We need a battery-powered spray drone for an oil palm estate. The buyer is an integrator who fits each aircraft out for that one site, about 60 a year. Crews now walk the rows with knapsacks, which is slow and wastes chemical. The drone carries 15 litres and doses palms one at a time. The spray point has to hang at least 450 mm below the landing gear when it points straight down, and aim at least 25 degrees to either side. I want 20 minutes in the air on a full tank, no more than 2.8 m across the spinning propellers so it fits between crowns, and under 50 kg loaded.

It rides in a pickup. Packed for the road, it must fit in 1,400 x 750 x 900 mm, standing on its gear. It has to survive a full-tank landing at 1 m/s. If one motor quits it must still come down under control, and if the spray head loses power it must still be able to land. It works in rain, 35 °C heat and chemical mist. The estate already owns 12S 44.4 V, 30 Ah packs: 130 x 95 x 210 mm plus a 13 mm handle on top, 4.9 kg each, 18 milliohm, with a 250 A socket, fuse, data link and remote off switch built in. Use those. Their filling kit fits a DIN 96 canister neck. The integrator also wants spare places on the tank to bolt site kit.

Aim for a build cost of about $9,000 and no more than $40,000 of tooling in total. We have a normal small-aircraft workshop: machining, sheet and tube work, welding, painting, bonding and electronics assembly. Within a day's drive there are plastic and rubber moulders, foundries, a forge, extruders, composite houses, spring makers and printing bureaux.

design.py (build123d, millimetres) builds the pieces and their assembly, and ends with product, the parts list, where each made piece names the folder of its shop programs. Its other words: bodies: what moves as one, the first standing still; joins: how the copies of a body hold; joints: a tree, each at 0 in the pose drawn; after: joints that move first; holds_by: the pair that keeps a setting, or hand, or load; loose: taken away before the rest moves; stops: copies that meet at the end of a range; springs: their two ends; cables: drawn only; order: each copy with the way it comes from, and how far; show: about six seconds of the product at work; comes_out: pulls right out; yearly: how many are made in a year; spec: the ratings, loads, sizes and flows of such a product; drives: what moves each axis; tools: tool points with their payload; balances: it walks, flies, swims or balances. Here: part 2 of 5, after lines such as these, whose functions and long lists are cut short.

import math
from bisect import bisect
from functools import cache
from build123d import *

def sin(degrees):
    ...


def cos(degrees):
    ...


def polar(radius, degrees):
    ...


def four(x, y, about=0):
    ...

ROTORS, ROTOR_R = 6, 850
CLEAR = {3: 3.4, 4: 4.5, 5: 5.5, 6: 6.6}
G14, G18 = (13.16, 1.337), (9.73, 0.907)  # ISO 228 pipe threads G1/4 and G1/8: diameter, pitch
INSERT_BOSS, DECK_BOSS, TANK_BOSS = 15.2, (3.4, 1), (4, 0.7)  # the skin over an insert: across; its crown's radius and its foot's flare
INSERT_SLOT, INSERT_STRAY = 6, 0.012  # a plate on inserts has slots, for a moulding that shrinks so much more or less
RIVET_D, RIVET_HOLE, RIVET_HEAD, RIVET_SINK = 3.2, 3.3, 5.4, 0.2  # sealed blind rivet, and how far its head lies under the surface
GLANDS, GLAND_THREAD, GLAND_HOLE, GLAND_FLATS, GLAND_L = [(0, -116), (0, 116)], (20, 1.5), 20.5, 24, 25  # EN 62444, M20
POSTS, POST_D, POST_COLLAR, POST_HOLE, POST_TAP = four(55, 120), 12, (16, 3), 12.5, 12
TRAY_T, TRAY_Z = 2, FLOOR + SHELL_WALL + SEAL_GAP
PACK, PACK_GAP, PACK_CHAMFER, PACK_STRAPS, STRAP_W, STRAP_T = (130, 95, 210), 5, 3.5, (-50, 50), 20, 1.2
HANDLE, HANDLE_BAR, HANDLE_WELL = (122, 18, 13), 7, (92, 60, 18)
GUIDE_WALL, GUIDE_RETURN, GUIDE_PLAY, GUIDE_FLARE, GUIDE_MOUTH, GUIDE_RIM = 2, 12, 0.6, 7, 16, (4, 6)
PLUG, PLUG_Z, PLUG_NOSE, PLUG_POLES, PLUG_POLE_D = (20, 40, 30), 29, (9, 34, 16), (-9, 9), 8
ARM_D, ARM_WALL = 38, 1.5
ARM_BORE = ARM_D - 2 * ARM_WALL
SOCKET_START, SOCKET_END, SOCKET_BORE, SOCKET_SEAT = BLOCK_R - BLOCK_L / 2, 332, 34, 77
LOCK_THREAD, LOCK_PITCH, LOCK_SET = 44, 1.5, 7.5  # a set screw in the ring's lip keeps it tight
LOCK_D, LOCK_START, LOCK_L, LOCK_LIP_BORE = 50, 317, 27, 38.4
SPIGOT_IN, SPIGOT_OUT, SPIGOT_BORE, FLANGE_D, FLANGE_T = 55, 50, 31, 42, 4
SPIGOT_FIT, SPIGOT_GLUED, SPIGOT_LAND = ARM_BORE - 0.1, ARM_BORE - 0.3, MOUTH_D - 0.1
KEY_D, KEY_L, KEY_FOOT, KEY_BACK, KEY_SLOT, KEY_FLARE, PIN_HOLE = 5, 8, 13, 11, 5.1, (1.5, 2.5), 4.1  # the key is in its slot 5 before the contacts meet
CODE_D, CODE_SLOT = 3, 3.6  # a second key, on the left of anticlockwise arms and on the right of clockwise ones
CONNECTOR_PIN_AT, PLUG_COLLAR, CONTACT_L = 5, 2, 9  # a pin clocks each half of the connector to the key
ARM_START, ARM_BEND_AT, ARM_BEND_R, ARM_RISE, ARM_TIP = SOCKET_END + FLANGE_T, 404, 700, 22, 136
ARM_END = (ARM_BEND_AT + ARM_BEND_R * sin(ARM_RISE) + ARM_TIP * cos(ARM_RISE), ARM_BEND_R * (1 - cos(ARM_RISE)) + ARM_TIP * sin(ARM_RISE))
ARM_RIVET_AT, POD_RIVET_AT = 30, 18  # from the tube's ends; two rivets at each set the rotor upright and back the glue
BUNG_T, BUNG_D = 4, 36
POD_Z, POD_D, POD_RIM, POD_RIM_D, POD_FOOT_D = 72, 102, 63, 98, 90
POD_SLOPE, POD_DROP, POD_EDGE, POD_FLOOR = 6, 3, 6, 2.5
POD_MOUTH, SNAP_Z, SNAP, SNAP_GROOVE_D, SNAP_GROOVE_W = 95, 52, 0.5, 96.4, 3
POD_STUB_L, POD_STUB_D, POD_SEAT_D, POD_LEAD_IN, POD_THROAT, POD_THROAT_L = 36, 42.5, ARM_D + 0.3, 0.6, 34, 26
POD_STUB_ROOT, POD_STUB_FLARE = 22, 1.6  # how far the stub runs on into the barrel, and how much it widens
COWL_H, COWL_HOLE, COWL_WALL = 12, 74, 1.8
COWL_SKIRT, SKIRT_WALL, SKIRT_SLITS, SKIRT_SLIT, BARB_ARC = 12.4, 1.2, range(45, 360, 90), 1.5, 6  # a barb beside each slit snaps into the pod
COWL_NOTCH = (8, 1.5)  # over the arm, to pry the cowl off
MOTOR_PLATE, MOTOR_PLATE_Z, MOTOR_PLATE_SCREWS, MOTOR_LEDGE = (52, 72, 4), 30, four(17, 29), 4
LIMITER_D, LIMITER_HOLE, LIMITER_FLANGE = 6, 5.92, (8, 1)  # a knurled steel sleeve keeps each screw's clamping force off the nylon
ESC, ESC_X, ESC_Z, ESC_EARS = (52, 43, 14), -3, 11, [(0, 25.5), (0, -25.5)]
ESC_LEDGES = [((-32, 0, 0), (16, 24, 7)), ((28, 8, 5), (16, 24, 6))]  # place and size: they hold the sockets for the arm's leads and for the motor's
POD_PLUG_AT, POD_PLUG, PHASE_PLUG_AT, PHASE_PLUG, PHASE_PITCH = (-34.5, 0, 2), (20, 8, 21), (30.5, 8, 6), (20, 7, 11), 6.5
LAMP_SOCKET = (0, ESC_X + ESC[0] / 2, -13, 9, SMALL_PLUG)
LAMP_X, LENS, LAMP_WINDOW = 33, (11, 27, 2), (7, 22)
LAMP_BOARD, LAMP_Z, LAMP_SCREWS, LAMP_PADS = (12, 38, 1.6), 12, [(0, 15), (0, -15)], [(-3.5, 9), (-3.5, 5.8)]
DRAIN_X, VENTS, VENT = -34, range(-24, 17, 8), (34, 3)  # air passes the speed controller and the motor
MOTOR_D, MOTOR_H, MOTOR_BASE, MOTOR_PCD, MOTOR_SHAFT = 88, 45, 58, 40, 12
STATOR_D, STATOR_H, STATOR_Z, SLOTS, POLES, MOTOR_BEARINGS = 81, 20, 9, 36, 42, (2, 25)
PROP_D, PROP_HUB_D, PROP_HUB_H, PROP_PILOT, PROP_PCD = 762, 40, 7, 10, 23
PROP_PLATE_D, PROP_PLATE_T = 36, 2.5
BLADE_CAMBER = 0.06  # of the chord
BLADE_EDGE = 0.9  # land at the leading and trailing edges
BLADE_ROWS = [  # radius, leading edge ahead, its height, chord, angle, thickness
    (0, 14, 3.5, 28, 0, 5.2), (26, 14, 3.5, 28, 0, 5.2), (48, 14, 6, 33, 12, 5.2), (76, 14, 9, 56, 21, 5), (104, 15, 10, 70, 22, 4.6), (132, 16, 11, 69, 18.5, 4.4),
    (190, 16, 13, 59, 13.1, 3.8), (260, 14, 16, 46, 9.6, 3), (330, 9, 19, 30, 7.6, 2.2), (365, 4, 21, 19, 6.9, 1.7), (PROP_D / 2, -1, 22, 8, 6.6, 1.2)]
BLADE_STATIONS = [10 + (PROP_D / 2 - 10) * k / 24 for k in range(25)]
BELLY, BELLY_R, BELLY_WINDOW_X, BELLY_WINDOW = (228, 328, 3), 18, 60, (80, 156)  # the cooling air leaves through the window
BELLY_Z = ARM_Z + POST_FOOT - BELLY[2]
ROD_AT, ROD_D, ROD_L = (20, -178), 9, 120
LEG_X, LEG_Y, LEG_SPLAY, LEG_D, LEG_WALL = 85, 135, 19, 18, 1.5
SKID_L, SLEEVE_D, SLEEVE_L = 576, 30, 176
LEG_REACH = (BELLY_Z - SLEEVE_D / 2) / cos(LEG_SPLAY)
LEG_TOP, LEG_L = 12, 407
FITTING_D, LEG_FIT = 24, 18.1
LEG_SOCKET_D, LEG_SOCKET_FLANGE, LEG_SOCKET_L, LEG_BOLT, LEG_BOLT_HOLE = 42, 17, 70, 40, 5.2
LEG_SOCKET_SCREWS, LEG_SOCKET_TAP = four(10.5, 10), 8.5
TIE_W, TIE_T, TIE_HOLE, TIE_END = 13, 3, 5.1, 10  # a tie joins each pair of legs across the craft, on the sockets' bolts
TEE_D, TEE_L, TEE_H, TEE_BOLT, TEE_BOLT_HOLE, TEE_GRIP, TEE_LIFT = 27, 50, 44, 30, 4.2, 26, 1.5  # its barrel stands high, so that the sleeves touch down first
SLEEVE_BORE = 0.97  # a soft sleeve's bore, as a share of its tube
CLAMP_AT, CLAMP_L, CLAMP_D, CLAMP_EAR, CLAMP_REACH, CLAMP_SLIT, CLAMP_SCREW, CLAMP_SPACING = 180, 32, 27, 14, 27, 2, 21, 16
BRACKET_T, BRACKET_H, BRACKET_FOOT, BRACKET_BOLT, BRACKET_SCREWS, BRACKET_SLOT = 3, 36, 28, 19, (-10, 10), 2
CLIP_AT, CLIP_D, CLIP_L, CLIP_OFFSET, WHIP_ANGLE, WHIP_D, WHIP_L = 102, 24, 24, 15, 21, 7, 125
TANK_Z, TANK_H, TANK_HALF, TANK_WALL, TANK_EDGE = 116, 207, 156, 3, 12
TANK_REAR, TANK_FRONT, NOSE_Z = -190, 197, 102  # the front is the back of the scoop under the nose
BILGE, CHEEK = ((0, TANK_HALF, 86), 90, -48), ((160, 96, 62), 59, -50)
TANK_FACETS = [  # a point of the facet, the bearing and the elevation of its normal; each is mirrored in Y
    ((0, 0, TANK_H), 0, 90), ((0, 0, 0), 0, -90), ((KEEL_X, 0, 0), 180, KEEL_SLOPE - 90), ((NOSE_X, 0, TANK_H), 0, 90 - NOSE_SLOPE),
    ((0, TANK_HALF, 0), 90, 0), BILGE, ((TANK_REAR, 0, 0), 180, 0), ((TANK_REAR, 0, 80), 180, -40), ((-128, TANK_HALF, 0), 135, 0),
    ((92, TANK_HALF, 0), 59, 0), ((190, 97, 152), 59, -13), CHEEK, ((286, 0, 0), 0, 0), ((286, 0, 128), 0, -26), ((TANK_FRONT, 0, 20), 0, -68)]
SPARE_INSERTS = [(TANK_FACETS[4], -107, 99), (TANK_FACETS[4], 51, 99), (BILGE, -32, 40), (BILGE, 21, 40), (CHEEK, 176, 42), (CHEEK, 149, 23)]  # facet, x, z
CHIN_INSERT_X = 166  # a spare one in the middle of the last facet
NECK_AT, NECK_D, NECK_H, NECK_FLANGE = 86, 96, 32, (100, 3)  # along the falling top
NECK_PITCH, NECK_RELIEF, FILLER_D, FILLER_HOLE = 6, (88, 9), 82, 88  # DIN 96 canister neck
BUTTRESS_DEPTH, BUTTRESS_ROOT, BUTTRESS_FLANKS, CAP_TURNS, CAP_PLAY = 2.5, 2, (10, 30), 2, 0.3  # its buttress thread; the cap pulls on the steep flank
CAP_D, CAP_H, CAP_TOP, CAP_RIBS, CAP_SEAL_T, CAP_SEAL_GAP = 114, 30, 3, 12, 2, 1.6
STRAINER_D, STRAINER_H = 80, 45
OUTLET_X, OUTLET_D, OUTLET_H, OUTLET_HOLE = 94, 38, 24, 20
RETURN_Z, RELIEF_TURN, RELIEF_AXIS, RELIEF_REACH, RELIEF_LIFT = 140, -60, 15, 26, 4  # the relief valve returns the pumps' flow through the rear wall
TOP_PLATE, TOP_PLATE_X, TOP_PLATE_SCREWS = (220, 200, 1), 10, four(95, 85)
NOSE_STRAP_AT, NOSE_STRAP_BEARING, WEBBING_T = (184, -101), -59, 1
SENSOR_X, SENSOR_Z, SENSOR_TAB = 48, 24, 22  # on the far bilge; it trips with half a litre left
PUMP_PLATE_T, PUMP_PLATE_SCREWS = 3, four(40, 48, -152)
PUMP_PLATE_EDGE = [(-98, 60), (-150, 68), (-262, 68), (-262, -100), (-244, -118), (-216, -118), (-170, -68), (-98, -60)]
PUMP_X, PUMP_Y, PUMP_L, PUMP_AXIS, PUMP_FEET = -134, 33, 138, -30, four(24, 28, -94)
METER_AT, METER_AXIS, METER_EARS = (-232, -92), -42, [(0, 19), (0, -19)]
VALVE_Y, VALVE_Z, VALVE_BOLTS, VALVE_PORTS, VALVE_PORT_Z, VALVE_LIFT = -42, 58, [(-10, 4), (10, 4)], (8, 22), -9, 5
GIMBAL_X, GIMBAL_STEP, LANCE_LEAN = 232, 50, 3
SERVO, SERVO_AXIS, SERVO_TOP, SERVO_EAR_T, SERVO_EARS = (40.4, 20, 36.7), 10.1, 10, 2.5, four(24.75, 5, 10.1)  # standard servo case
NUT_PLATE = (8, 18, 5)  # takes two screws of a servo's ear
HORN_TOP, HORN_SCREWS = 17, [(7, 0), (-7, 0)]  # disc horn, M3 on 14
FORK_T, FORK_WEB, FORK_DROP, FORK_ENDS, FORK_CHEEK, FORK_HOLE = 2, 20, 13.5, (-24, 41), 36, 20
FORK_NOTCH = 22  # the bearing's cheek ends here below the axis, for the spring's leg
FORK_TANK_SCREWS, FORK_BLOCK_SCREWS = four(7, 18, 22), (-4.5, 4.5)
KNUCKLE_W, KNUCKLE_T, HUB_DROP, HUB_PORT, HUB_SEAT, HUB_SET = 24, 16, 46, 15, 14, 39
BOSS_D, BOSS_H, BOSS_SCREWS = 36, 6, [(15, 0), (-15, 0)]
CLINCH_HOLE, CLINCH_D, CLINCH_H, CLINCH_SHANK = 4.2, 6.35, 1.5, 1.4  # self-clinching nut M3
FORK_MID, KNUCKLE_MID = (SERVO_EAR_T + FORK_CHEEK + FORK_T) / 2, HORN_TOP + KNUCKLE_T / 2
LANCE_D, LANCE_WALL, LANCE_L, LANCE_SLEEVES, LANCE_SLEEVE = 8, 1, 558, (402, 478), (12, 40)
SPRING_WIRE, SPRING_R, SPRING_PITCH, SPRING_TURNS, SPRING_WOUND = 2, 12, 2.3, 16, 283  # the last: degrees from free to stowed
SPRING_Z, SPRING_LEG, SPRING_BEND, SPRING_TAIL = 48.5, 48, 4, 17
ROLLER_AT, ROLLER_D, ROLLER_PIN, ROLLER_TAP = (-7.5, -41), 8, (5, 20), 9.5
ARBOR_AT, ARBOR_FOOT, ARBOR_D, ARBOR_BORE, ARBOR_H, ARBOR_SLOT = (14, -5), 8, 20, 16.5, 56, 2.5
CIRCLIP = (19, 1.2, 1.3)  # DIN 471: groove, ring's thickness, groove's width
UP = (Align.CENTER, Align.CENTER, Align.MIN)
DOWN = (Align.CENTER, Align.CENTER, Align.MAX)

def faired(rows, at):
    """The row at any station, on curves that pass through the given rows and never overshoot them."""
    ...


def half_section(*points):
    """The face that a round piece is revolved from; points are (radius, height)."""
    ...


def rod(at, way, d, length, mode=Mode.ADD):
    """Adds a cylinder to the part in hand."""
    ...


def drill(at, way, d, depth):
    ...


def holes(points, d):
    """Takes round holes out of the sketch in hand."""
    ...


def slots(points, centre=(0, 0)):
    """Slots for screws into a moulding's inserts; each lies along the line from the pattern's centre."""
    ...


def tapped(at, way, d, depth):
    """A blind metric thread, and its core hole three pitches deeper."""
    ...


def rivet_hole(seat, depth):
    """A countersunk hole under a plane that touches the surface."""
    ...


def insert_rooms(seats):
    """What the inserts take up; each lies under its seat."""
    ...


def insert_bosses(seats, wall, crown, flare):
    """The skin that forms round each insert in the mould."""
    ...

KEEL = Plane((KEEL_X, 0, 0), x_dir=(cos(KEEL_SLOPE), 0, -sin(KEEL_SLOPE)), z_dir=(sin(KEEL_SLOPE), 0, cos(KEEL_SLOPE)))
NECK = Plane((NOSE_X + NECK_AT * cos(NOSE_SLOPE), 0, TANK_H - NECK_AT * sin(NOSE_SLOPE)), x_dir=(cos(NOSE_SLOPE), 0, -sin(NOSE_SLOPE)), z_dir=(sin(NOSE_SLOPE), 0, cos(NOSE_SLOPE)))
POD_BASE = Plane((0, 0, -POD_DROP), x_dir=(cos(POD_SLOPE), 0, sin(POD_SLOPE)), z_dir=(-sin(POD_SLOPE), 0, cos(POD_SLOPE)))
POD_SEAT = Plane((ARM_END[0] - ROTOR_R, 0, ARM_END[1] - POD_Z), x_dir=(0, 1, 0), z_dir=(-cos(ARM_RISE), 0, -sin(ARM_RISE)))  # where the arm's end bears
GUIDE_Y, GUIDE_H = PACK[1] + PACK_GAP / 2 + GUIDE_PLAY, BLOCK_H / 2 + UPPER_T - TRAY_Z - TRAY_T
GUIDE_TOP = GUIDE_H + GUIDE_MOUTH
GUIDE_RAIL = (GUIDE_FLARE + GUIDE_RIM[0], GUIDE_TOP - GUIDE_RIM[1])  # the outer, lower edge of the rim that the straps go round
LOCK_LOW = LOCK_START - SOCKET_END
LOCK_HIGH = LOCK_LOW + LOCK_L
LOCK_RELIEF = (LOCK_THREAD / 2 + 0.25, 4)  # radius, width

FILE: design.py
def make_lock_ring():
    with BuildPart() as part:
        revolve(half_section((LOCK_THREAD / 2, LOCK_LOW), (LOCK_D / 2 - 1, LOCK_LOW), (LOCK_D / 2, LOCK_LOW + 1), (LOCK_D / 2, LOCK_HIGH - 1.5), (LOCK_D / 2 - 1.5, LOCK_HIGH),
                             (LOCK_LIP_BORE / 2, LOCK_HIGH), (LOCK_LIP_BORE / 2, FLANGE_T), (LOCK_RELIEF[0], FLANGE_T),
                             (LOCK_RELIEF[0], FLANGE_T - LOCK_RELIEF[1]), (LOCK_THREAD / 2, FLANGE_T - LOCK_RELIEF[1])), Axis.Z)
        drill((0, 0, LOCK_SET), (0, 1, 0), 3, LOCK_D)
    return part.part


# ======== arm and pod

POD_RIVET_R = POD_STUB_D / 2 + POD_STUB_FLARE * (POD_STUB_L - POD_RIVET_AT) / (POD_STUB_L + POD_STUB_ROOT)
POD_RIVETS = [Plane(POD_SEAT.from_local_coords((side * POD_RIVET_R, 0, POD_RIVET_AT)), z_dir=(0, side, 0)) for side in (1, -1)]
ARM_RIVETS = [Plane((ARM_RIVET_AT, side * ARM_D / 2, 0), z_dir=(0, side, 0)) for side in (1, -1)]
ARM_TIP_HOLES = [Plane(POD_SEAT.offset(POD_RIVET_AT).origin + Vector(ROTOR_R - ARM_START, side * ARM_D / 2, POD_Z), z_dir=(0, side, 0)) for side in (1, -1)]


def make_arm():
    with BuildPart() as part:
        with BuildLine(Plane.XZ) as path:
            root = Line((0, 0), (ARM_BEND_AT - ARM_START, 0))
            Line(ARM_BEND_END := (ARM_END[0] - ARM_START - ARM_TIP * cos(ARM_RISE), ARM_END[1] - ARM_TIP * sin(ARM_RISE)), (ARM_END[0] - ARM_START, ARM_END[1]))
            TangentArc(root @ 1, ARM_BEND_END, tangent=(1, 0))
        with BuildSketch(Plane.YZ):
            Circle(ARM_D / 2)
            Circle(ARM_BORE / 2, mode=Mode.SUBTRACT)
        sweep(path=path.wire())
        for seat in ARM_RIVETS:
            rivet_hole(seat, 2 * ARM_WALL)
        for seat in ARM_TIP_HOLES:
            drill(seat.origin, -seat.z_dir, RIVET_HOLE, 2 * ARM_WALL)
    return part.part


ARM_WAYS = [((-5, -5), 4.5), ((5, -5), 4.5), ((0, 6), 3)]  # place and size of the leads in an arm: plus, minus and the throttle's pair


def make_arm_bung():
    """Keeps rain and spray out of the arm's upper end."""
    with BuildPart() as part:
        with BuildSketch():
            Circle(BUNG_D / 2)
            for point, d in ARM_WAYS:
                holes([point], d - 0.1)
        extrude(amount=BUNG_T)
    return part.part


def pod_outside():
    """The barrel with its sloping floor and the stub for the arm."""
    with BuildPart() as part:
        with BuildSketch(Plane.XZ):
            with BuildLine():
                ThreePointArc((POD_FOOT_D / 2, -10), (POD_D / 2, 38), (POD_RIM_D / 2, POD_RIM))
                Polyline((POD_RIM_D / 2, POD_RIM), (0, POD_RIM), (0, -10), (POD_FOOT_D / 2, -10))
            make_face()
        revolve(axis=Axis.Z)
        split(bisect_by=POD_BASE, keep=Keep.TOP)
        fillet(part.faces().sort_by(Axis.Z)[0].edges(), POD_EDGE)
        with Locations(POD_SEAT.offset(-POD_STUB_ROOT)):
            Cone(POD_STUB_D / 2 + POD_STUB_FLARE, POD_STUB_D / 2, POD_STUB_L + POD_STUB_ROOT, align=UP)
        split(bisect_by=Plane.XY.offset(POD_RIM), keep=Keep.BOTTOM)
    return part.part


def pod_room():
    """The room inside, less bosses and ribs."""
    r = POD_MOUTH / 2
    with BuildPart() as part:
        with BuildSketch(Plane.XZ):
            with BuildLine():
                ThreePointArc((POD_FOOT_D / 2 - 2.6, -10), (r - 2.4, 4), (r - 0.5, 24))
                Polyline((r - 0.5, 24), (r + 0.05, POD_RIM), (0, POD_RIM), (0, -10), (POD_FOOT_D / 2 - 2.6, -10))
            make_face()
        revolve(axis=Axis.Z)
        split(bisect_by=POD_BASE.offset(POD_FLOOR), keep=Keep.TOP)
        fillet(part.faces().sort_by(Axis.Z)[0].edges(), POD_EDGE - POD_FLOOR)
        for points, top, d in ((MOTOR_PLATE_SCREWS, MOTOR_PLATE_Z, 13), (ESC_EARS, ESC_Z, 6.5), ([(LAMP_X + x, y) for x, y in LAMP_SCREWS], LAMP_Z, 5)):
            with Locations(*[(x, y, top) for x, y in points]):
                Cone(d / 2 + 0.5, d / 2, 40, align=DOWN, mode=Mode.SUBTRACT)
        for x, y in MOTOR_PLATE_SCREWS:  # a rib ties each motor boss to the wall
            with BuildSketch(Plane((x, y, 0), x_dir=(-y, x, 0), z_dir=(x, y, 0))):
                Polygon((-1.4, -10), (1.4, -10), (0.9, MOTOR_PLATE_Z - 2), (-0.9, MOTOR_PLATE_Z - 2), align=None)
            extrude(amount=16, mode=Mode.SUBTRACT)
        for x, y in ESC_EARS:
            rod((x, y, ESC_Z), (0, 0, -1), 2.3, 8.5)
        for x, y in LAMP_SCREWS:
            rod((LAMP_X + x, y, LAMP_Z), (0, 0, -1), 1.7, 5.6)
    return part.part


def pod_bore(stock=0):
    """The closed seat that the arm is bonded in, its shoulder, and behind it the way for the leads."""
    r, throat = POD_SEAT_D / 2 - stock, POD_THROAT / 2 - stock
    with BuildPart() as part:
        with BuildSketch(Plane(POD_SEAT.origin, x_dir=POD_SEAT.x_dir, z_dir=-POD_SEAT.y_dir)):
            Polygon((0, -POD_THROAT_L), (throat, -POD_THROAT_L), (throat, 0), (r, 0), (r, POD_STUB_L - POD_LEAD_IN), (r + POD_LEAD_IN, POD_STUB_L), (0, POD_STUB_L), align=None)
        revolve(axis=Axis(POD_SEAT.origin, POD_SEAT.z_dir))
    return part.part


def pod_pins():
    """Openings in the floor: wells for the motor plate's screws, the lamp's window, the vents and the drain."""
    with BuildPart() as part:
        with Locations(*[(x, y, MOTOR_PLATE_Z) for x, y in MOTOR_PLATE_SCREWS]):
            Cylinder(LIMITER_HOLE / 2, MOTOR_LEDGE + 1, align=DOWN)
            with Locations((0, 0, -MOTOR_LEDGE)):
                Cone(4.7, 4.3, 40, align=DOWN)
        with BuildSketch(Plane.XY.offset(-2)):
            with Locations((LAMP_X, 0)):
                SlotOverall(LAMP_WINDOW[1], LAMP_WINDOW[0], rotation=90)
        extrude(amount=8)
        with BuildSketch(Plane.XY.offset(-9)):
            with Locations(*[(x, 0) for x in VENTS]):
                SlotOverall(*VENT, rotation=90)
        extrude(amount=12)
        rod((DRAIN_X, 0, -9), (0, 0, 1), 3, 8)
    return part.part


def make_pod():
    with BuildPart() as part:
        add(pod_outside())
        for tool in (pod_room(), pod_bore(), pod_pins()):
            add(tool, mode=Mode.SUBTRACT)
        drill((0, 0, SNAP_Z - SNAP_GROOVE_W / 2), (0, 0, 1), SNAP_GROOVE_D, SNAP_GROOVE_W)  # for the cowl's barbs
        for seat in POD_RIVETS:
            rivet_hole(seat, 5)
    return part.part


COWL_FIT = POD_MOUTH / 2 - 0.15


def cowl_section():
    """About the pod's rim: the shoulder over the motor's bell, and a skirt that centres it."""
    r, edge = COWL_FIT, COWL_FIT - 0.2  # the skirt follows the pod's draft
    with BuildSketch(Plane.XZ) as section:
        with BuildLine():
            ThreePointArc((POD_RIM_D / 2, 0), (POD_RIM_D / 2 - 3.4, 7.4), (COWL_HOLE / 2, COWL_H))
            Line((COWL_HOLE / 2, COWL_H), (COWL_HOLE / 2, COWL_H - COWL_WALL))
            ThreePointArc((COWL_HOLE / 2, COWL_H - COWL_WALL), (POD_RIM_D / 2 - 5.5, 6.6), (r - COWL_WALL, 0))
            Polyline((r - COWL_WALL, 0), (r - SKIRT_WALL, -1), (edge - SKIRT_WALL, -COWL_SKIRT), (edge - 0.3, -COWL_SKIRT), (edge, 1 - COWL_SKIRT), (r, 0), (POD_RIM_D / 2, 0))
        make_face()
    return section.sketch


def barb_section():
    """It leads in at 23 degrees and lets go at 45."""
    r, crest, top = COWL_FIT, POD_MOUTH / 2 + SNAP, SNAP_Z + SNAP_GROOVE_W / 2 - POD_RIM + 0.1
    shoulder = top - (crest - r)
    return half_section((r - 0.8, top + 0.8), (crest, shoulder), (crest, shoulder - 0.3), (r - 0.2, -COWL_SKIRT), (r - 0.8, -COWL_SKIRT))


def make_cowl():
    """The skirt is slit into four leaves. The corner of each gives way to 8 N, so that 30 N presses the cowl home."""
    with BuildPart() as part:
        revolve(cowl_section(), Axis.Z)
        for angle in SKIRT_SLITS:
            with Locations(Rot(0, 0, angle) * Pos(COWL_FIT, 0)):
                Box(8, SKIRT_SLIT, COWL_SKIRT, align=(Align.CENTER, Align.MAX, Align.MAX), mode=Mode.SUBTRACT)
            revolve(barb_section().rotate(Axis.Z, angle), Axis.Z, BARB_ARC)
        with Locations((0.4 - POD_MOUTH / 2, 0, 0)):
            Box(4, *COWL_NOTCH, align=(Align.MAX, Align.CENTER, Align.MIN), mode=Mode.SUBTRACT)
    return part.part


MOTOR_SCREWS = [polar(MOTOR_PCD / 2, 90 * k) for k in range(4)]
PROP_SCREWS = [polar(PROP_PCD / 2, 45 + 90 * k) for k in range(4)]


def make_motor_plate():
    with BuildPart() as part:
        with BuildSketch():
            RectangleRounded(*MOTOR_PLATE[:2], 8)
            holes([(0, 0)], 22)
            holes(MOTOR_SCREWS, CLEAR[4])
            holes(MOTOR_PLATE_SCREWS, 4)
        extrude(amount=MOTOR_PLATE[2])
    return part.part


def make_lamp_lens():
    with BuildPart() as part:
        with BuildSketch():
            SlotOverall(LENS[1], LENS[0], rotation=90)
        extrude(amount=LENS[2])
    return part.part


def make_lamp_board():
    with BuildPart() as part:
        with BuildSketch():
            RectangleRounded(*LAMP_BOARD[:2], 3)
            holes(LAMP_SCREWS, 2.4)
        extrude(amount=LAMP_BOARD[2])
    return part.part


def blade_lines(r, hand):
    """Points on the back and on the face of a blade at a radius, from the leading edge; hand 1 turns anticlockwise."""
    _, lead, height, chord, angle, thick = faired(BLADE_ROWS, r)
    shaped = min(angle / 12, 1) if r < 76 else 1  # the root is a plain lens
    back, face = [], []
    for k in range(9):
        u = k / 8
        half = BLADE_EDGE / 2 + (thick - BLADE_EDGE) * 2 * u * (1 - u) * (1 + shaped * 0.5 * (1 - 2 * u))
        y, z = hand * (lead - u * chord * cos(angle)), height - u * chord * sin(angle) + shaped * 4 * BLADE_CAMBER * chord * u * (1 - u)
        back.append(Vector(r, y, z + half))
        face.append(Vector(r, y, z - half))
    return back, face


def propeller(hand):
    with BuildPart() as part:
        Cylinder(PROP_HUB_D / 2, PROP_HUB_H, rotation=(0, 0, 90), align=UP)
        for turn in (0, 180):
            sections = []
            for station in BLADE_STATIONS:
                back, face = ([p.rotate(Axis.Z, turn) for p in line] for line in blade_lines(station, hand))
                skins = [Edge.make_spline(line, parameters=list(range(9))) for line in (back, face[::-1])]
                sections.append(Face(Wire([skins[0], Edge.make_line(back[-1], face[-1]), skins[1], Edge.make_line(face[0], back[0])])))
            loft(sections)
        Hole(PROP_PILOT / 2 + 0.05)
        with Locations(*PROP_SCREWS):
            Hole(CLEAR[4] / 2)
    return part.part


def make_propeller_ccw():
    return propeller(1)


def make_propeller_cw():
    return propeller(-1)


def make_propeller_plate():
    with BuildPart() as part:
        with BuildSketch():
            Circle(PROP_PLATE_D / 2)
            holes([(0, 0)], 8)
            holes(PROP_SCREWS, CLEAR[4])
        extrude(amount=PROP_PLATE_T)
    return part.part


# ======== landing gear; a leg's Z points up along it and its Y outward

BELLY_SOCKET_SCREWS = [(x + u, y + v) for x, y in four(LEG_X, LEG_Y) for u, v in LEG_SOCKET_SCREWS]
LEG_SEAT = Plane((0, 0, 0), x_dir=(1, 0, 0), z_dir=(0, sin(LEG_SPLAY), cos(LEG_SPLAY)))  # the belly plate's underside, seen from a leg


def make_belly_plate():
    with BuildPart() as part:
        with BuildSketch():
            RectangleRounded(*BELLY[:2], BELLY_R)
            with Locations((ROD_AT[0], ROD_AT[1] + 6)):
                SlotCenterToCenter(12, 18, rotation=90)
            with Locations((BELLY_WINDOW_X, 0)):
                RectangleRounded(*BELLY_WINDOW, BELLY_R, mode=Mode.SUBTRACT)
            holes(BELLY_SOCKET_SCREWS, CLEAR[4])
            holes(POSTS, CLEAR[5])
            holes(GLANDS, GLAND_FLATS + 7)
            holes([ROD_AT], CLEAR[6])
        extrude(amount=BELLY[2])
    return part.part


LEG_SOCKET_OUTSIDE = [(FITTING_D / 2 - 1, -LEG_SOCKET_L), (FITTING_D / 2, 1 - LEG_SOCKET_L), (FITTING_D / 2, -LEG_SOCKET_FLANGE - 2), (FITTING_D / 2 + 2, -LEG_SOCKET_FLANGE),
                      (LEG_SOCKET_D / 2 - 1, -LEG_SOCKET_FLANGE), (LEG_SOCKET_D / 2, -LEG_SOCKET_FLANGE + 1), (LEG_SOCKET_D / 2, 8)]
LEG_SOCKET_INSIDE = [(LEG_FIT / 2 + 0.5, -LEG_SOCKET_L), (LEG_FIT / 2, 0.5 - LEG_SOCKET_L), (LEG_FIT / 2, -LEG_TOP)]


def make_leg_socket():
    with BuildPart() as part:
        revolve(half_section(*LEG_SOCKET_OUTSIDE, (0, 8), (0, -LEG_TOP), *LEG_SOCKET_INSIDE[::-1]), Axis.Z)
        split(bisect_by=LEG_SEAT, keep=Keep.BOTTOM)
        for point in LEG_SOCKET_SCREWS:
            tapped(LEG_SEAT.from_local_coords(point), -LEG_SEAT.z_dir, 4, LEG_SOCKET_TAP)
        drill((-FITTING_D, 0, -LEG_BOLT), (1, 0, 0), LEG_BOLT_HOLE, 2 * FITTING_D)
    return part.part


def tube(d, wall, length, cross_holes=(), way=(1, 0, 0)):
    with BuildPart() as part:
        Cylinder(d / 2, length, align=UP)
        Hole(d / 2 - wall)
        for z, size in cross_holes:
            drill(Vector(0, 0, z) - Vector(way) * d, way, size, 2 * d)
    return part.part


LEG_FOOT = LEG_TOP + LEG_L
LEG_HOLES = [(LEG_FOOT - LEG_REACH + TEE_BOLT, TEE_BOLT_HOLE), (LEG_FOOT - LEG_BOLT, LEG_BOLT_HOLE)]
SKID_HOLES = [(SKID_L / 2 + side * LEG_X, TEE_BOLT_HOLE) for side in (-1, 1)]


def make_leg():
    return tube(LEG_D, LEG_WALL, LEG_L, LEG_HOLES)


TIE_Y = LEG_Y + LEG_BOLT * sin(LEG_SPLAY)
TIE_HOLES = [(0, side * TIE_Y) for side in (1, -1)]


def make_leg_tie():
    """Takes the legs' spread on landing, so that it doesn't bend the belly plate and the posts."""
    with BuildPart() as part:
        with BuildSketch():
            SlotOverall(2 * (TIE_Y + TIE_END), TIE_W, rotation=90)
            holes(TIE_HOLES, TIE_HOLE)
        extrude(amount=TIE_T)
    return part.part


def make_skid():
    return tube(LEG_D, LEG_WALL, SKID_L, SKID_HOLES)


def make_skid_sleeve():
    return tube(SLEEVE_D, (SLEEVE_D - LEG_D * SLEEVE_BORE) / 2, SLEEVE_L)


def make_skid_tee():
    with BuildPart() as part:
        with BuildSketch(Plane.YZ):
            with Locations((0, TEE_LIFT)):
                Circle(TEE_D / 2 + 0.5)
        extrude(amount=TEE_L / 2, both=True)
        Cylinder(TEE_D / 2, TEE_H, align=UP)
        chamfer(part.edges().filter_by(GeomType.CIRCLE).filter_by(lambda e: e.is_closed), 1)
        drill((-TEE_L, 0, 0), (1, 0, 0), LEG_D + 0.2, 2 * TEE_L)
        drill((0, 0, LEG_REACH - LEG_FOOT), (0, 0, 1), LEG_D + 0.2, TEE_H)
        for centre, way in ((Vector(0, 0, TEE_BOLT), Vector(1, 0, 0)), (Vector(), Vector(0, 1, 0))):
            for side in (1, -1):  # a bolt's hole, with flat seats for head and nut
                drill(centre, way * side, CLEAR[4], TEE_L)
                drill(centre + way * side * TEE_GRIP / 2, way * side, 9, 2)
    return part.part


CLAMP_HOLES = [(-CLAMP_SCREW, side * CLAMP_SPACING / 2) for side in (1, -1)]


def clamp_outline():
    with BuildSketch() as outline:
        Circle(CLAMP_D / 2)
        RectangleRounded(CLAMP_EAR, CLAMP_REACH, 1, align=(Align.CENTER, Align.MAX))
        fillet([v for v in outline.vertices() if abs(abs(v.X) - CLAMP_EAR / 2) < 0.01 and v.Y > -CLAMP_D / 2], 6.5)
    return outline.face()


def make_tank_clamp():
    """A slit collar; its ears point to the tank, and the one at +X is tapped."""
    with BuildPart() as part:
        extrude(clamp_outline(), CLAMP_L / 2, both=True)
        Hole(LEG_FIT / 2)
        Box(CLAMP_SLIT, CLAMP_REACH, CLAMP_L, align=(Align.CENTER, Align.MAX, Align.CENTER), mode=Mode.SUBTRACT)
        for y, z in CLAMP_HOLES:
            drill((0, y, z), (1, 0, 0), 4, CLAMP_EAR)
            drill((0, y, z), (-1, 0, 0), CLEAR[4], CLAMP_EAR)
    return part.part


# A bracket's origin lies on the tank's wall, between two inserts; its web lies against a clamp's ears.
CLAMP_CENTRE = (LEG_Y + CLAMP_AT * sin(LEG_SPLAY), BELLY_Z - CLAMP_AT * cos(LEG_SPLAY))
BRACKET_Z = round(CLAMP_CENTRE[1] - CLAMP_SCREW * sin(LEG_SPLAY))


def by_clamp(y, z):
    """A point beside a clamp, as distance from the tank's wall and height over the bracket's middle."""
    return (CLAMP_CENTRE[0] + y * cos(LEG_SPLAY) - z * sin(LEG_SPLAY) - TANK_HALF, CLAMP_CENTRE[1] + y * sin(LEG_SPLAY) + z * cos(LEG_SPLAY) - BRACKET_Z)


BRACKET_HOLES = [by_clamp(*point) for point in CLAMP_HOLES]
BRACKET_TIP = [(by_clamp(-CLAMP_D / 2, 0)[0] - (z - by_clamp(-CLAMP_D / 2, 0)[1]) * sin(LEG_SPLAY) / cos(LEG_SPLAY), z) for z in (-BRACKET_H / 2, BRACKET_H / 2)]


def make_tank_bracket_left():
    t, heel = BRACKET_T, BRACKET_BOLT
    with BuildPart() as part:
        with BuildSketch() as angle:
            Polygon((heel - BRACKET_FOOT, 0), (heel, 0), (heel, 40), (heel - t, 40), (heel - t, t), (heel - BRACKET_FOOT, t), align=None)
            for corner, radius in (((heel, 0, 0), 2 * t), ((heel - t, t, 0), t)):
                fillet(angle.vertices().sort_by_distance(corner)[0], radius)
        extrude(amount=BRACKET_H / 2, both=True)
        with BuildSketch(Plane.YZ):
            Polygon((0, -BRACKET_H / 2), *BRACKET_TIP, (0, BRACKET_H / 2), align=None)
            holes(BRACKET_HOLES, CLEAR[4])
        extrude(amount=BRACKET_FOOT, both=True, mode=Mode.INTERSECT)
        with BuildSketch(Plane.XZ):
            with Locations(*[(0, z) for z in BRACKET_SCREWS]):
                SlotCenterToCenter(BRACKET_SLOT, INSERT_SLOT)
        extrude(amount=-t, mode=Mode.SUBTRACT)
    return part.part


def make_tank_bracket_right():
    with BuildPart() as part:
        add(make_tank_bracket_left())
        mirror(about=Plane.XZ, mode=Mode.REPLACE)
    return part.part

WHIP_SEAT = Plane((CLIP_OFFSET, 0, 0), x_dir=(1, 0, 0), z_dir=(0, sin(WHIP_ANGLE), -cos(WHIP_ANGLE)))


def make_antenna_clip():
    with BuildPart() as part:
        Cylinder(CLIP_D / 2, CLIP_L)
        rod(WHIP_SEAT.offset(-10).origin, WHIP_SEAT.z_dir, WHIP_D + 6, 24)
        Hole(LEG_D / 2 + 0.1)
        drill(WHIP_SEAT.offset(-4).origin, WHIP_SEAT.z_dir, WHIP_D + 0.2, 20)
        drill(WHIP_SEAT.offset(-14).origin, WHIP_SEAT.z_dir, 4, 12)
    return part.part


# ======== tank

def facet_normal(bearing, elevation, side=1):
    return Vector(cos(elevation) * cos(bearing), side * cos(elevation) * sin(bearing), sin(elevation))


@cache
def tank_core():
    """The faceted block that lies one edge radius inside the tank's skin."""
    with BuildPart() as part:
        Box(800, 800, 800)
        for (x, y, z), bearing, elevation in TANK_FACETS:
            for side in (1, -1) if bearing % 180 else (1,):
                normal = facet_normal(bearing, elevation, side)
                split(bisect_by=Plane(Vector(x, side * y, z) - normal * TANK_EDGE, z_dir=normal), keep=Keep.BOTTOM)
        with BuildSketch(Plane.XZ):
            with Locations((TANK_FRONT - TANK_EDGE, NOSE_Z + TANK_EDGE)):
                RectangleRounded(200, 200, TANK_EDGE + 6, align=(Align.MIN, Align.MAX))
        extrude(amount=TANK_HALF, both=True, mode=Mode.SUBTRACT)
    return part.part


@cache
def tank_body(wall=0):
    """The tank's outside as one solid; with a wall, the room inside it."""
    with BuildPart() as part:
        add(tank_core())
        offset(amount=TANK_EDGE - wall, kind=Kind.ARC)
    return part.part


def on_facet(facet, x, z, side):
    (x0, y0, z0), bearing, elevation = facet
    n = facet_normal(bearing, elevation)
    return Plane((x, side * (y0 - (n.X * (x - x0) + n.Z * (z - z0)) / n.Y), z), z_dir=facet_normal(bearing, elevation, side))


CHIN, CHIN_NORMAL = Vector(TANK_FACETS[-1][0]), facet_normal(*TANK_FACETS[-1][1:])
CHIN_SEAT = Plane((CHIN_INSERT_X, 0, CHIN.Z + (CHIN.X - CHIN_INSERT_X) * CHIN_NORMAL.X / CHIN_NORMAL.Z), z_dir=CHIN_NORMAL)
BRACKET_SEATS = [(x - CLAMP_EAR / 2 - BRACKET_BOLT, math.copysign(TANK_HALF, y), BRACKET_Z - TANK_Z) for x, y in four(LEG_X, LEG_Y)]
TANK_SEATS = {  # the inserts that are moulded into the tank's wall, by what they carry; none goes through it
    "brackets": [Plane((x, y, z + up), x_dir=(1, 0, 0), z_dir=(0, y, 0)) for x, y, z in BRACKET_SEATS for up in BRACKET_SCREWS],
    "top plate": [Plane((TOP_PLATE_X + x, y, TANK_H + WEBBING_T)) for x, y in TOP_PLATE_SCREWS],
    "pump plate": [Plane(KEEL.from_local_coords(point), z_dir=-KEEL.z_dir) for point in PUMP_PLATE_SCREWS],
    "gimbal": [Plane((GIMBAL_X + x, y, NOSE_Z), x_dir=(0, 1, 0), z_dir=(0, 0, -1)) for x, y in FORK_TANK_SCREWS],
    "valve": [Plane((TANK_FRONT, VALVE_Y + y, VALVE_Z + z), z_dir=(1, 0, 0)) for y, z in VALVE_BOLTS],
    "sensor": [on_facet(BILGE, SENSOR_X - SENSOR_TAB, SENSOR_Z, 1)],
    "spare": [*(on_facet(*place, side) for place in SPARE_INSERTS for side in (1, -1)), CHIN_SEAT]}
TANK_INSERTS = [seat for seats in TANK_SEATS.values() for seat in seats]
TANK_PORTS = [Plane((OUTLET_X, 0, 0)), Plane((TANK_REAR, 0, RETURN_Z), x_dir=(0, 1, 0), z_dir=(1, 0, 0))]  # outlet and return; Z points into the tank


def make_tank():
    with BuildPart() as part:
        add(tank_body())
        add(tank_body(TANK_WALL), mode=Mode.SUBTRACT)
        add(insert_bosses(TANK_INSERTS, TANK_WALL, *TANK_BOSS))
        add(insert_rooms(TANK_INSERTS), mode=Mode.SUBTRACT)
        drill(NECK.offset(1).origin, -NECK.z_dir, FILLER_HOLE, TANK_WALL + 2)
        for seat in TANK_PORTS:
            drill(seat.offset(-1).origin, seat.z_dir, OUTLET_HOLE, TANK_WALL + 2)
    return part.part


NECK_THREAD_START = NECK_FLANGE[1] + NECK_RELIEF[1]
NECK_PILOT = [(FILLER_HOLE / 2 - 0.7, -TANK_WALL), (FILLER_HOLE / 2 - 0.1, 0.6 - TANK_WALL), (FILLER_HOLE / 2 - 0.1, 0), (NECK_FLANGE[0] / 2, 0)]


def buttress_turn(z, play=0):
    """One turn of the neck's groove, whose root's upper edge starts at a height; less some play, of the cap's ridge."""
    r, reach = NECK_D / 2 - BUTTRESS_DEPTH + play, BUTTRESS_DEPTH + 0.5
    high, low = z - 0.7 * play, z - BUTTRESS_ROOT + 0.7 * play
    steep, back = (reach * sin(angle) / cos(angle) for angle in BUTTRESS_FLANKS)
    section = half_section((r, high), (r, low), (r + reach, low - back), (r + reach, high + steep))
    return Solid.sweep(section, Wire([Edge.make_helix(NECK_PITCH, NECK_PITCH, NECK_D / 2, center=(0, 0, z))]), is_frenet=True)


def make_filler_neck():
    """Spin-welded to the tank."""
    r, root = NECK_D / 2, NECK_RELIEF[0] / 2
    with BuildPart() as part:
        revolve(half_section(*NECK_PILOT, (NECK_FLANGE[0] / 2, NECK_FLANGE[1]), (root, NECK_FLANGE[1]), (root, NECK_THREAD_START), (r, NECK_THREAD_START), (r, NECK_H - 1), (r - 1, NECK_H),
                             (FILLER_D / 2, NECK_H), (FILLER_D / 2, -TANK_WALL)), Axis.Z)
        for z in range(NECK_THREAD_START - NECK_PITCH, NECK_H + NECK_PITCH, NECK_PITCH):
            add(buttress_turn(z), mode=Mode.SUBTRACT)
    return part.part


def make_cap_seal():
    with BuildPart() as part:
        Cylinder(NECK_D / 2 - 0.5, CAP_SEAL_T)
        Hole(FILLER_D / 2 + 2)
    return part.part


def make_strainer():
    """Hangs by its rim in the filler."""
    r = STRAINER_D / 2
    with BuildPart() as part:
        revolve(half_section((0, -STRAINER_H), (r - 6, -STRAINER_H), (r + 0.7, -4), (r + 0.7, 0), (r + 2.8, 0), (r + 2.8, CAP_SEAL_GAP - 0.1), (r - 0.8, CAP_SEAL_GAP - 0.1), (r - 0.8, -4),
                             (r - 7.3, 1.5 - STRAINER_H), (0, 1.5 - STRAINER_H)), Axis.Z)
        with BuildSketch(Plane.XY.offset(-STRAINER_H)):
            for k in range(-7, 8):
                with Locations((4 * k, 0)):
                    Rectangle(1, 2 * math.sqrt((r - 10) ** 2 - (4 * k) ** 2))
        extrude(amount=2, mode=Mode.SUBTRACT)
    return part.part


OUTLET_OUTSIDE = [(OUTLET_D / 2 - 4, -OUTLET_H), (OUTLET_D / 2, 4 - OUTLET_H), (OUTLET_D / 2, 0), (OUTLET_HOLE / 2 - 0.05, 0), (OUTLET_HOLE / 2 - 0.05, TANK_WALL - 0.5), (OUTLET_HOLE / 2 - 0.55, TANK_WALL)]
OUTLET_CORE, OUTLET_SEAT, OUTLET_BORE, OUTLET_TAP = 11.8, 15, 10, 11  # the filter's collar passes the thread's crests and stops at the end of the core hole


def make_outlet():
    """A spin-welded boss, tapped G1/4."""
    with BuildPart() as part:
        revolve(half_section(*OUTLET_OUTSIDE, (OUTLET_BORE / 2, TANK_WALL), (OUTLET_BORE / 2, -OUTLET_H)), Axis.Z)
        drill((0, 0, -OUTLET_H), (0, 0, 1), OUTLET_CORE, OUTLET_SEAT)
        drill((0, 0, -OUTLET_H), (0, 0, 1), G14[0], OUTLET_TAP)
    return part.part


def make_top_plate():
    with BuildPart() as part:
        with BuildSketch():
            RectangleRounded(*TOP_PLATE[:2], 14)
            for side in (1, -1):
                with Locations(*[(x, side * 40) for x in range(-75, 76, 25)]):
                    SlotOverall(66, 12, rotation=side * 65, mode=Mode.SUBTRACT)
            slots(TOP_PLATE_SCREWS)
        extrude(amount=TOP_PLATE[2])
    return part.part


PUMP_DAMPERS = [(PUMP_X + x, side * PUMP_Y + y) for side in (-1, 1) for x, y in PUMP_FEET]
METER_SCREWS = [(METER_AT[0] + x, METER_AT[1] + y) for x, y in METER_EARS]


def make_pump_plate():
    with BuildPart() as part:
        with BuildSketch() as plate:
            Polygon(*PUMP_PLATE_EDGE, align=None)
            fillet(plate.vertices(), 8)
            with Locations((-150, 0)):
                RectangleRounded(70, 64, 10, mode=Mode.SUBTRACT)
            with Locations((-228, PUMP_Y), (-228, -PUMP_Y)):
                RectangleRounded(44, 34, 8, mode=Mode.SUBTRACT)
            slots(PUMP_PLATE_SCREWS, Vector(PUMP_PLATE_SCREWS[0]) / 2 + Vector(PUMP_PLATE_SCREWS[-1]) / 2)
            holes(PUMP_DAMPERS + METER_SCREWS, 3)
        extrude(amount=PUMP_PLATE_T)
    return part.part


# ======== gimbal and lance

SERVO_WINDOW = (SERVO[0] + 0.5, SERVO[1] + 0.5)


def make_gimbal_fork():
    """One cheek carries the servo, the other the bearing. Both axes use it."""
    t, near, far = FORK_T, SERVO_EAR_T, FORK_CHEEK + FORK_T
    with BuildPart() as part:
        with BuildSketch(Plane.YZ.offset(FORK_ENDS[0])) as channel:
            Polygon((-FORK_DROP, near), (FORK_WEB, near), (FORK_WEB, far), (-FORK_DROP, far), (-FORK_DROP, far - t), (FORK_WEB - t, far - t), (FORK_WEB - t, near + t), (-FORK_DROP, near + t), align=None)
            fillet(channel.vertices().group_by(Axis.X)[-1], 2 * t)
            fillet([v for v in channel.vertices() if abs(v.X - FORK_WEB + t) < 0.01], t)
        extrude(amount=FORK_ENDS[1] - FORK_ENDS[0])
        with Locations((FORK_NOTCH, 0, FORK_MID)):
            Box(FORK_ENDS[1], FORK_DROP, far, align=(Align.MIN, Align.MAX, Align.MIN), mode=Mode.SUBTRACT)
        fillet([e for e in part.edges().filter_by(Axis.Z) if e.center().Y < 1], 3)
        with BuildSketch():
            with Locations((SERVO_AXIS, 0)):
                RectangleRounded(*SERVO_WINDOW, 1)
            with Locations(*SERVO_EARS):
                Circle(CLEAR[4] / 2)
        extrude(amount=FORK_MID, mode=Mode.SUBTRACT)
        drill((0, 0, FORK_MID), (0, 0, 1), FORK_HOLE, far)
        for x, y in BOSS_SCREWS:
            drill((x, y, FORK_MID), (0, 0, 1), CLINCH_HOLE, far)
        for z, x in FORK_TANK_SCREWS:
            drill((x, 0, z), (0, 1, 0), CLEAR[5], FORK_WEB)
        for x in FORK_BLOCK_SCREWS:
            drill((x, 0, KNUCKLE_MID), (0, 1, 0), CLEAR[3], FORK_WEB)
    return part.part


NUT_PLATE_HOLES, NUT_PLATES = [(0, y) for _, y in SERVO_EARS[:2]], [x for x, _ in SERVO_EARS[::2]]


def make_nut_plate():
    with BuildPart() as part:
        with BuildSketch():
            RectangleRounded(*NUT_PLATE[:2], 2)
            holes(NUT_PLATE_HOLES, 4)
        extrude(amount=NUT_PLATE[2])
    return part.part


BOSS_OUTSIDE = [(FORK_HOLE / 2 - 0.45, 0), (FORK_HOLE / 2 - 0.05, 0.4), (FORK_HOLE / 2 - 0.05, FORK_T), (BOSS_D / 2, FORK_T), (BOSS_D / 2, BOSS_H - 0.5), (BOSS_D / 2 - 0.5, BOSS_H)]
BOSS_INSIDE = [(8.3, BOSS_H), (7.995, BOSS_H - 0.3), (7.995, BOSS_H - 5), (6.5, BOSS_H - 5), (6.5, 0)]  # seat of a 625 bearing


def make_bearing_boss():
    with BuildPart() as part:
        revolve(half_section(*BOSS_OUTSIDE, *BOSS_INSIDE), Axis.Z)
        with Locations(*BOSS_SCREWS):
            Hole(CLEAR[3] / 2)
    return part.part


def spring_start(swing):
    """The bearing, about the arbor, at which the leg leaves the coil to lie on the roller; swing counts from plumb."""
    roller = Vector(ROLLER_AT).rotate(Axis.Z, swing) - Vector(ARBOR_AT)
    return math.degrees(math.atan2(roller.Y, roller.X) + math.acos((SPRING_R + (SPRING_WIRE + ROLLER_D) / 2) / roller.length))


SPRING_START = spring_start(LANCE_LEAN)
SPRING_SWEEP = 360 * SPRING_TURNS - SPRING_START
SPRING_TOP = SPRING_Z + SPRING_PITCH * SPRING_SWEEP / 360
SLOT_Y, SLOT_FLOOR = SPRING_BEND + SPRING_WIRE / 2 + 0.05 - ARBOR_SLOT / 2, SPRING_TOP - SPRING_WIRE / 2 - 0.2 - FORK_CHEEK
CIRCLIP_Z = ARBOR_H - 2 - CIRCLIP[2]
SPRING_BOSS_BORES = [(2 * BOSS_INSIDE[1][0], BOSS_H), (2 * BOSS_INSIDE[-1][0], BOSS_H + 0.5), (9, ARBOR_FOOT)]  # size and depth: the bearing's seat, relief for its inner ring, room for the axle's head


def spring_boss_outline():
    out, foot = Vector(ARBOR_AT), ARBOR_D / 2 + 1
    bearing, turn = math.degrees(math.atan2(out.Y, out.X)), math.degrees(math.acos((BOSS_D / 2 - foot) / out.length))
    with BuildSketch() as outline:
        Circle(BOSS_D / 2)
        with Locations(ARBOR_AT):
            Circle(foot)
        Polygon(*(centre + Vector(polar(r, bearing + side * turn)) for centre, r, side in ((Vector(), BOSS_D / 2, -1), (out, foot, -1), (out, foot, 1), (Vector(), BOSS_D / 2, 1))), align=None)
    return outline.face()


def make_spring_boss():
    """The swing's bearing boss carries the return spring's arbor beside its axis; the slot holds the spring's tail, and a key reaches the front screw down the bore."""
    with BuildPart() as part:
        Cylinder(BOSS_OUTSIDE[2][0], FORK_T, align=UP)
        extrude(Pos(0, 0, FORK_T) * spring_boss_outline(), ARBOR_FOOT - FORK_T, dir=(0, 0, 1))
        for d, depth in SPRING_BOSS_BORES:
            drill((0, 0, 0), (0, 0, 1), d, depth)
        chamfer(part.edges().group_by(Axis.Z)[0], 0.3)
        with Locations(*BOSS_SCREWS):
            Hole(CLEAR[3] / 2)
        with Locations((*ARBOR_AT, ARBOR_FOOT)):
            Cylinder(ARBOR_D / 2, ARBOR_H - ARBOR_FOOT, align=UP)
            Cylinder(ARBOR_BORE / 2, ARBOR_H, align=UP, mode=Mode.SUBTRACT)
        chamfer(part.edges().group_by(Axis.Z)[-1].sort_by(SortBy.RADIUS)[-1], 0.5)
        with BuildSketch(Plane((*ARBOR_AT, CIRCLIP_Z))):
            Circle(ARBOR_D)
            Circle(CIRCLIP[0] / 2, mode=Mode.SUBTRACT)
        extrude(amount=CIRCLIP[2], mode=Mode.SUBTRACT)
        with Locations((ARBOR_AT[0], ARBOR_AT[1] + SLOT_Y, SLOT_FLOOR)):
            Box(2 * ARBOR_D, ARBOR_SLOT, ARBOR_H, align=UP, mode=Mode.SUBTRACT)
    return part.part


SPRING_TIP = Vector(SPRING_R, -SPRING_LEG, SPRING_Z).rotate(Axis.Z, SPRING_START)
SPRING_END = Vector(SPRING_R - SPRING_BEND - SPRING_TAIL, SPRING_BEND, SPRING_TOP)


def make_return_spring():
    """About its arbor's axis. It winds tighter as the lance comes down, and lifts it to its stop without power."""
    first, last = Vector(*polar(SPRING_R, SPRING_START), SPRING_Z), Vector(SPRING_R, 0, SPRING_TOP)
    with BuildPart() as part:
        with BuildLine() as wire:
            Line(SPRING_TIP, first)
            add(Edge.make_helix(SPRING_PITCH, SPRING_TOP - SPRING_Z, SPRING_R, center=(0, 0, SPRING_Z)).rotate(Axis.Z, SPRING_START))
            bend = TangentArc(last, last + Vector(-SPRING_BEND, SPRING_BEND), tangent=(0, 1, 0))
            Line(bend @ 1, SPRING_END)
        with BuildSketch(Plane(SPRING_TIP, z_dir=first - SPRING_TIP)):
            Circle(SPRING_WIRE / 2)
        sweep(path=wire.wire())
    return part.part


def knuckle_outline(drop):
    with BuildSketch() as side:
        Circle(KNUCKLE_W / 2)
        Rectangle(KNUCKLE_W, drop, align=(Align.CENTER, Align.MAX))
        fillet(side.vertices().group_by(Axis.Y)[0], 2)
    return side.face()


def knuckle(drop):
    """A block between a servo's horn and the bearing's axle."""
    with BuildPart() as part:
        extrude(knuckle_outline(drop), KNUCKLE_T, dir=(0, 0, 1))
        Hole(2.5)
        with Locations(*[(x, y, KNUCKLE_T) for x, y in HORN_SCREWS]):
            CounterBoreHole(CLEAR[3] / 2, 3, 3)
    return part.part


ROLL_DROP, ROLL_TAP = GIMBAL_STEP - FORK_WEB, 9.5


def make_roll_block():
    with BuildPart() as part:
        add(knuckle(ROLL_DROP))
        for z in FORK_BLOCK_SCREWS:
            tapped((0, -ROLL_DROP, KNUCKLE_T / 2 + z), (0, 1, 0), 3, ROLL_TAP)
    return part.part


HUB_PASSAGE, HUB_PORT_BORE, HUB_PORT_TAP, HUB_PORT_DEPTH = 5, 8.8, 8, 16


def make_lance_hub():
    mid = KNUCKLE_T / 2
    with BuildPart() as part:
        add(knuckle(HUB_DROP))
        drill((0, -HUB_DROP, mid), (0, 1, 0), LANCE_D + 0.1, HUB_SEAT)
        with Locations(Plane((0, HUB_SEAT - HUB_DROP, mid), z_dir=(0, 1, 0))):
            Cone(LANCE_D / 2 + 0.05, 0, 0.3 * (LANCE_D + 0.1), align=UP, mode=Mode.SUBTRACT)
        drill((0, -HUB_DROP, mid), (0, 1, 0), HUB_PASSAGE, HUB_DROP - HUB_PORT)
        drill((-KNUCKLE_W / 2, -HUB_PORT, mid), (1, 0, 0), G18[0], HUB_PORT_TAP)
        drill((-KNUCKLE_W / 2, -HUB_PORT, mid), (1, 0, 0), HUB_PORT_BORE, HUB_PORT_DEPTH)
        drill((0, -HUB_SET, mid), (1, 0, 0), 3, KNUCKLE_W)
        tapped((*ROLLER_AT, KNUCKLE_T), (0, 0, -1), 4, ROLLER_TAP)
    return part.part


def make_lance():
    return tube(LANCE_D, LANCE_WALL, LANCE_L)


def make_lance_sleeve():
    return tube(LANCE_SLEEVE[0], (LANCE_SLEEVE[0] - LANCE_D * SLEEVE_BORE) / 2, LANCE_SLEEVE[1])


# ======== bought units

def make_motor_base():
    with BuildPart() as part:
        revolve(half_section((10.5, 0), (MOTOR_BASE / 2, 0), (MOTOR_BASE / 2, 4), (25, 7), (14, 7), (14, STATOR_Z), (13, STATOR_Z), (13, 30), (10.5, 30), (10.5, 25), (9, 25), (9, 7), (10.5, 7)), Axis.Z)
        with Locations(*MOTOR_SCREWS):
            Hole(2)
    return part.part


def make_motor_stator():
    with BuildPart() as part:
        with BuildSketch(Plane.XY.offset(STATOR_Z)):
            Circle(29)
            with PolarLocations(34.2, SLOTS):
                Rectangle(12.5, 2.4)
            with PolarLocations(21, 6):
                Circle(4.5, mode=Mode.SUBTRACT)
            Circle(13, mode=Mode.SUBTRACT)
        extrude(amount=STATOR_H)
    return part.part


def make_motor_winding():
    with BuildPart() as part:
        with BuildSketch(Plane.XY.offset(STATOR_Z - 2)):
            with PolarLocations(34.2, SLOTS):
                Rectangle(9, 4.8)
        extrude(amount=STATOR_H + 4)
        with BuildSketch(Plane.XY.offset(STATOR_Z - 3)):  # the ring that joins the phases
            Circle(35)
            Circle(31, mode=Mode.SUBTRACT)
        extrude(amount=2)
        add(make_motor_stator(), mode=Mode.SUBTRACT)
    return part.part


def make_motor_bearing():
    """6801, sealed."""
    with BuildPart() as part:
        revolve(half_section((6, 0), (7.2, 0), (7.2, 0.4), (9.3, 0.4), (9.3, 0), (10.5, 0), (10.5, 5), (9.3, 5), (9.3, 4.6), (7.2, 4.6), (7.2, 5), (6, 5)), Axis.Z)
    return part.part


def make_motor_bell():
    """With its shaft, and the washer and clip that keep it."""
    r, shaft = MOTOR_D / 2, MOTOR_SHAFT / 2 - 0.02
    with BuildPart() as part:
        revolve(half_section((0, 0.6), (7, 0.6), (7, 1.95), (shaft, 1.95), (shaft, 30.05), (7, 30.05), (7, 33), (16, 33), (16, 35.5), (37, 33.8), (r - 1.5, 29.5), (r - 1.5, STATOR_Z - 1), (r, STATOR_Z - 1),
                             (r, 30), (38, 35.6), (19, 38), (18, MOTOR_H), (PROP_PILOT / 2, MOTOR_H), (PROP_PILOT / 2, MOTOR_H + 5), (PROP_PILOT / 2 - 0.6, MOTOR_H + 5.6), (0, MOTOR_H + 5.6)), Axis.Z)
        for x, y in PROP_SCREWS:
            drill((x, y, MOTOR_H), (0, 0, -1), 4, 9)
        for k in range(8):  # cooling holes
            drill((*polar(28, 45 * k), 32), (0, 0, 1), 13, 10)
    return part.part


def make_motor_magnets():
    with BuildPart() as part:
        with BuildSketch(Plane.XY.offset(STATOR_Z)):
            Circle(MOTOR_D / 2 - 1.5)
            Circle(STATOR_D / 2 + 0.3, mode=Mode.SUBTRACT)
            with PolarLocations(STATOR_D / 2 + 0.6, POLES):
                Rectangle(2, 1, mode=Mode.SUBTRACT)
        extrude(amount=STATOR_H)
    return part.part


def make_speed_controller():
    with BuildPart() as part:
        with BuildSketch():
            with Locations((ESC_X, 0)):
                RectangleRounded(*ESC[:2], 3)
        extrude(amount=ESC[2])
        with BuildSketch():
            SlotCenterToCenter(2 * ESC_EARS[0][1], 9, rotation=90)
            holes(ESC_EARS, 3.2)
        extrude(amount=2)
        with Locations(*[(ESC_X, y, ESC[2]) for y in range(-16, 17, 4)]):  # cooling fins
            Box(ESC[0] - 8, 2, 4, mode=Mode.SUBTRACT)
        for place, size in ESC_LEDGES:
            with Locations(place):
                Box(*size, align=UP)
        add([Pos(POD_PLUG_AT) * xt_pair(*POD_PLUG), Pos(PHASE_PLUG_AT) * xt_pair(*PHASE_PLUG), *socket_rooms([LAMP_SOCKET])], mode=Mode.SUBTRACT)
    return part.part


CONTACTS = [((-5, -5), 5), ((5, -5), 5), ((-2, 6), 2), ((2, 6), 2)]  # place and size: plus, minus, throttle and the throttle's own ground
RECEPTACLE_L = SOCKET_SEAT - SPIGOT_IN - PLUG_COLLAR - 0.5
PIN_FOOT = {"receptacle": ARM_D / 2 - KEY_L, "plug": SPIGOT_FIT / 2 - 0.2 - KEY_L}


def make_arm_receptacle():
    with BuildPart() as part:
        Cylinder(ARM_BORE / 2 - 0.05, RECEPTACLE_L, align=UP)
        for (x, y), d in CONTACTS:
            with Locations((x, y, RECEPTACLE_L)):
                CounterSinkHole(d / 2, d / 2 + 0.6, CONTACT_L + 1, counter_sink_angle=90)
        drill((0, PIN_FOOT["receptacle"], CONNECTOR_PIN_AT), (0, 1, 0), CODE_D, KEY_L)
    return part.part


def make_arm_plug():
    """About the face of its collar, which stops on the spigot's end."""
    with BuildPart() as part:
        Cylinder(SPIGOT_BORE / 2 - 0.05, 20, align=UP)
        Cylinder(SPIGOT_BORE / 2 + 1, PLUG_COLLAR, align=DOWN)
        for (x, y), d in CONTACTS:
            rod((x, y, 0), (0, 0, -1), d - 0.05, PLUG_COLLAR + CONTACT_L)
        drill((0, PIN_FOOT["plug"], CONNECTOR_PIN_AT), (0, 1, 0), CODE_D, KEY_L)
    return part.part


def make_battery():
    """Stands on end, its handle over a well for the fingers; its socket faces the rear."""
    with BuildPart() as part:
        Box(*PACK, align=UP)
        fillet(part.edges().filter_by(Axis.Z), 5)
        chamfer(part.edges().filter_by(Plane.XY), PACK_CHAMFER)
        with BuildSketch(Plane.XY.offset(PACK[2])):
            RectangleRounded(*HANDLE_WELL[:2], 10)
        extrude(amount=-HANDLE_WELL[2], mode=Mode.SUBTRACT)
        with BuildSketch(Plane.XZ):
            with Locations((0, PACK[2])):
                Rectangle(*HANDLE[::2], align=(Align.CENTER, Align.MIN))
                Rectangle(HANDLE_WELL[0], HANDLE[2] - HANDLE_BAR, align=(Align.CENTER, Align.MIN), mode=Mode.SUBTRACT)
        extrude(amount=HANDLE[1] / 2, both=True)
        add(Pos(-PACK[0] / 2, 0, PLUG_Z - TRAY_Z - TRAY_T) * make_battery_plug(), mode=Mode.SUBTRACT)
    return part.part


def make_battery_plug():
    """An angled plug with a keyed nose and a grip at each side: its leads hang down. Its four signal contacts are left off."""
    with BuildPart() as part:
        with BuildSketch(Plane.YZ):
            RectangleRounded(*PLUG[1:], 2)
        extrude(amount=-PLUG[0])
        for side in (1, -1):
            drill((-PLUG[0] / 2, side * (PLUG[1] / 2 + 6.5), 3 - PLUG[2] / 2), (0, 0, 1), 16, PLUG[2])
        with BuildSketch(Plane.YZ) as nose:
            Rectangle(*PLUG_NOSE[1:])
            chamfer(nose.vertices().group_by(Axis.Y)[0], 4)
            holes([(y, 1) for y in PLUG_POLES], PLUG_POLE_D)
        extrude(amount=PLUG_NOSE[0])
    return part.part


def make_battery_strap():
    """About the tray's middle. It lies over both handles, and each end goes round the rim of a guide."""
    t, rim, under = STRAP_T, GUIDE_Y + GUIDE_RAIL[0], GUIDE_RAIL[1]
    handle, top = (PACK[1] + PACK_GAP + HANDLE[1]) / 2, PACK[2] + HANDLE[2]
    half = [(0, top), (handle, top), (GUIDE_Y - GUIDE_PLAY - PACK_CHAMFER, PACK[2]), (rim, GUIDE_TOP), (rim, under), (rim - 7, under),
            (rim - 7, under - t), (rim + t, under - t), (rim + t, GUIDE_TOP + t), (GUIDE_Y - PACK_CHAMFER, PACK[2] + t), (handle + 0.2, top + t), (0, top + t)]
    with BuildPart() as part:
        with BuildSketch(Plane.YZ):
            Polygon(*half, align=None)
            mirror(about=Plane.YZ)
        extrude(amount=STRAP_W / 2, both=True)
    return part.part
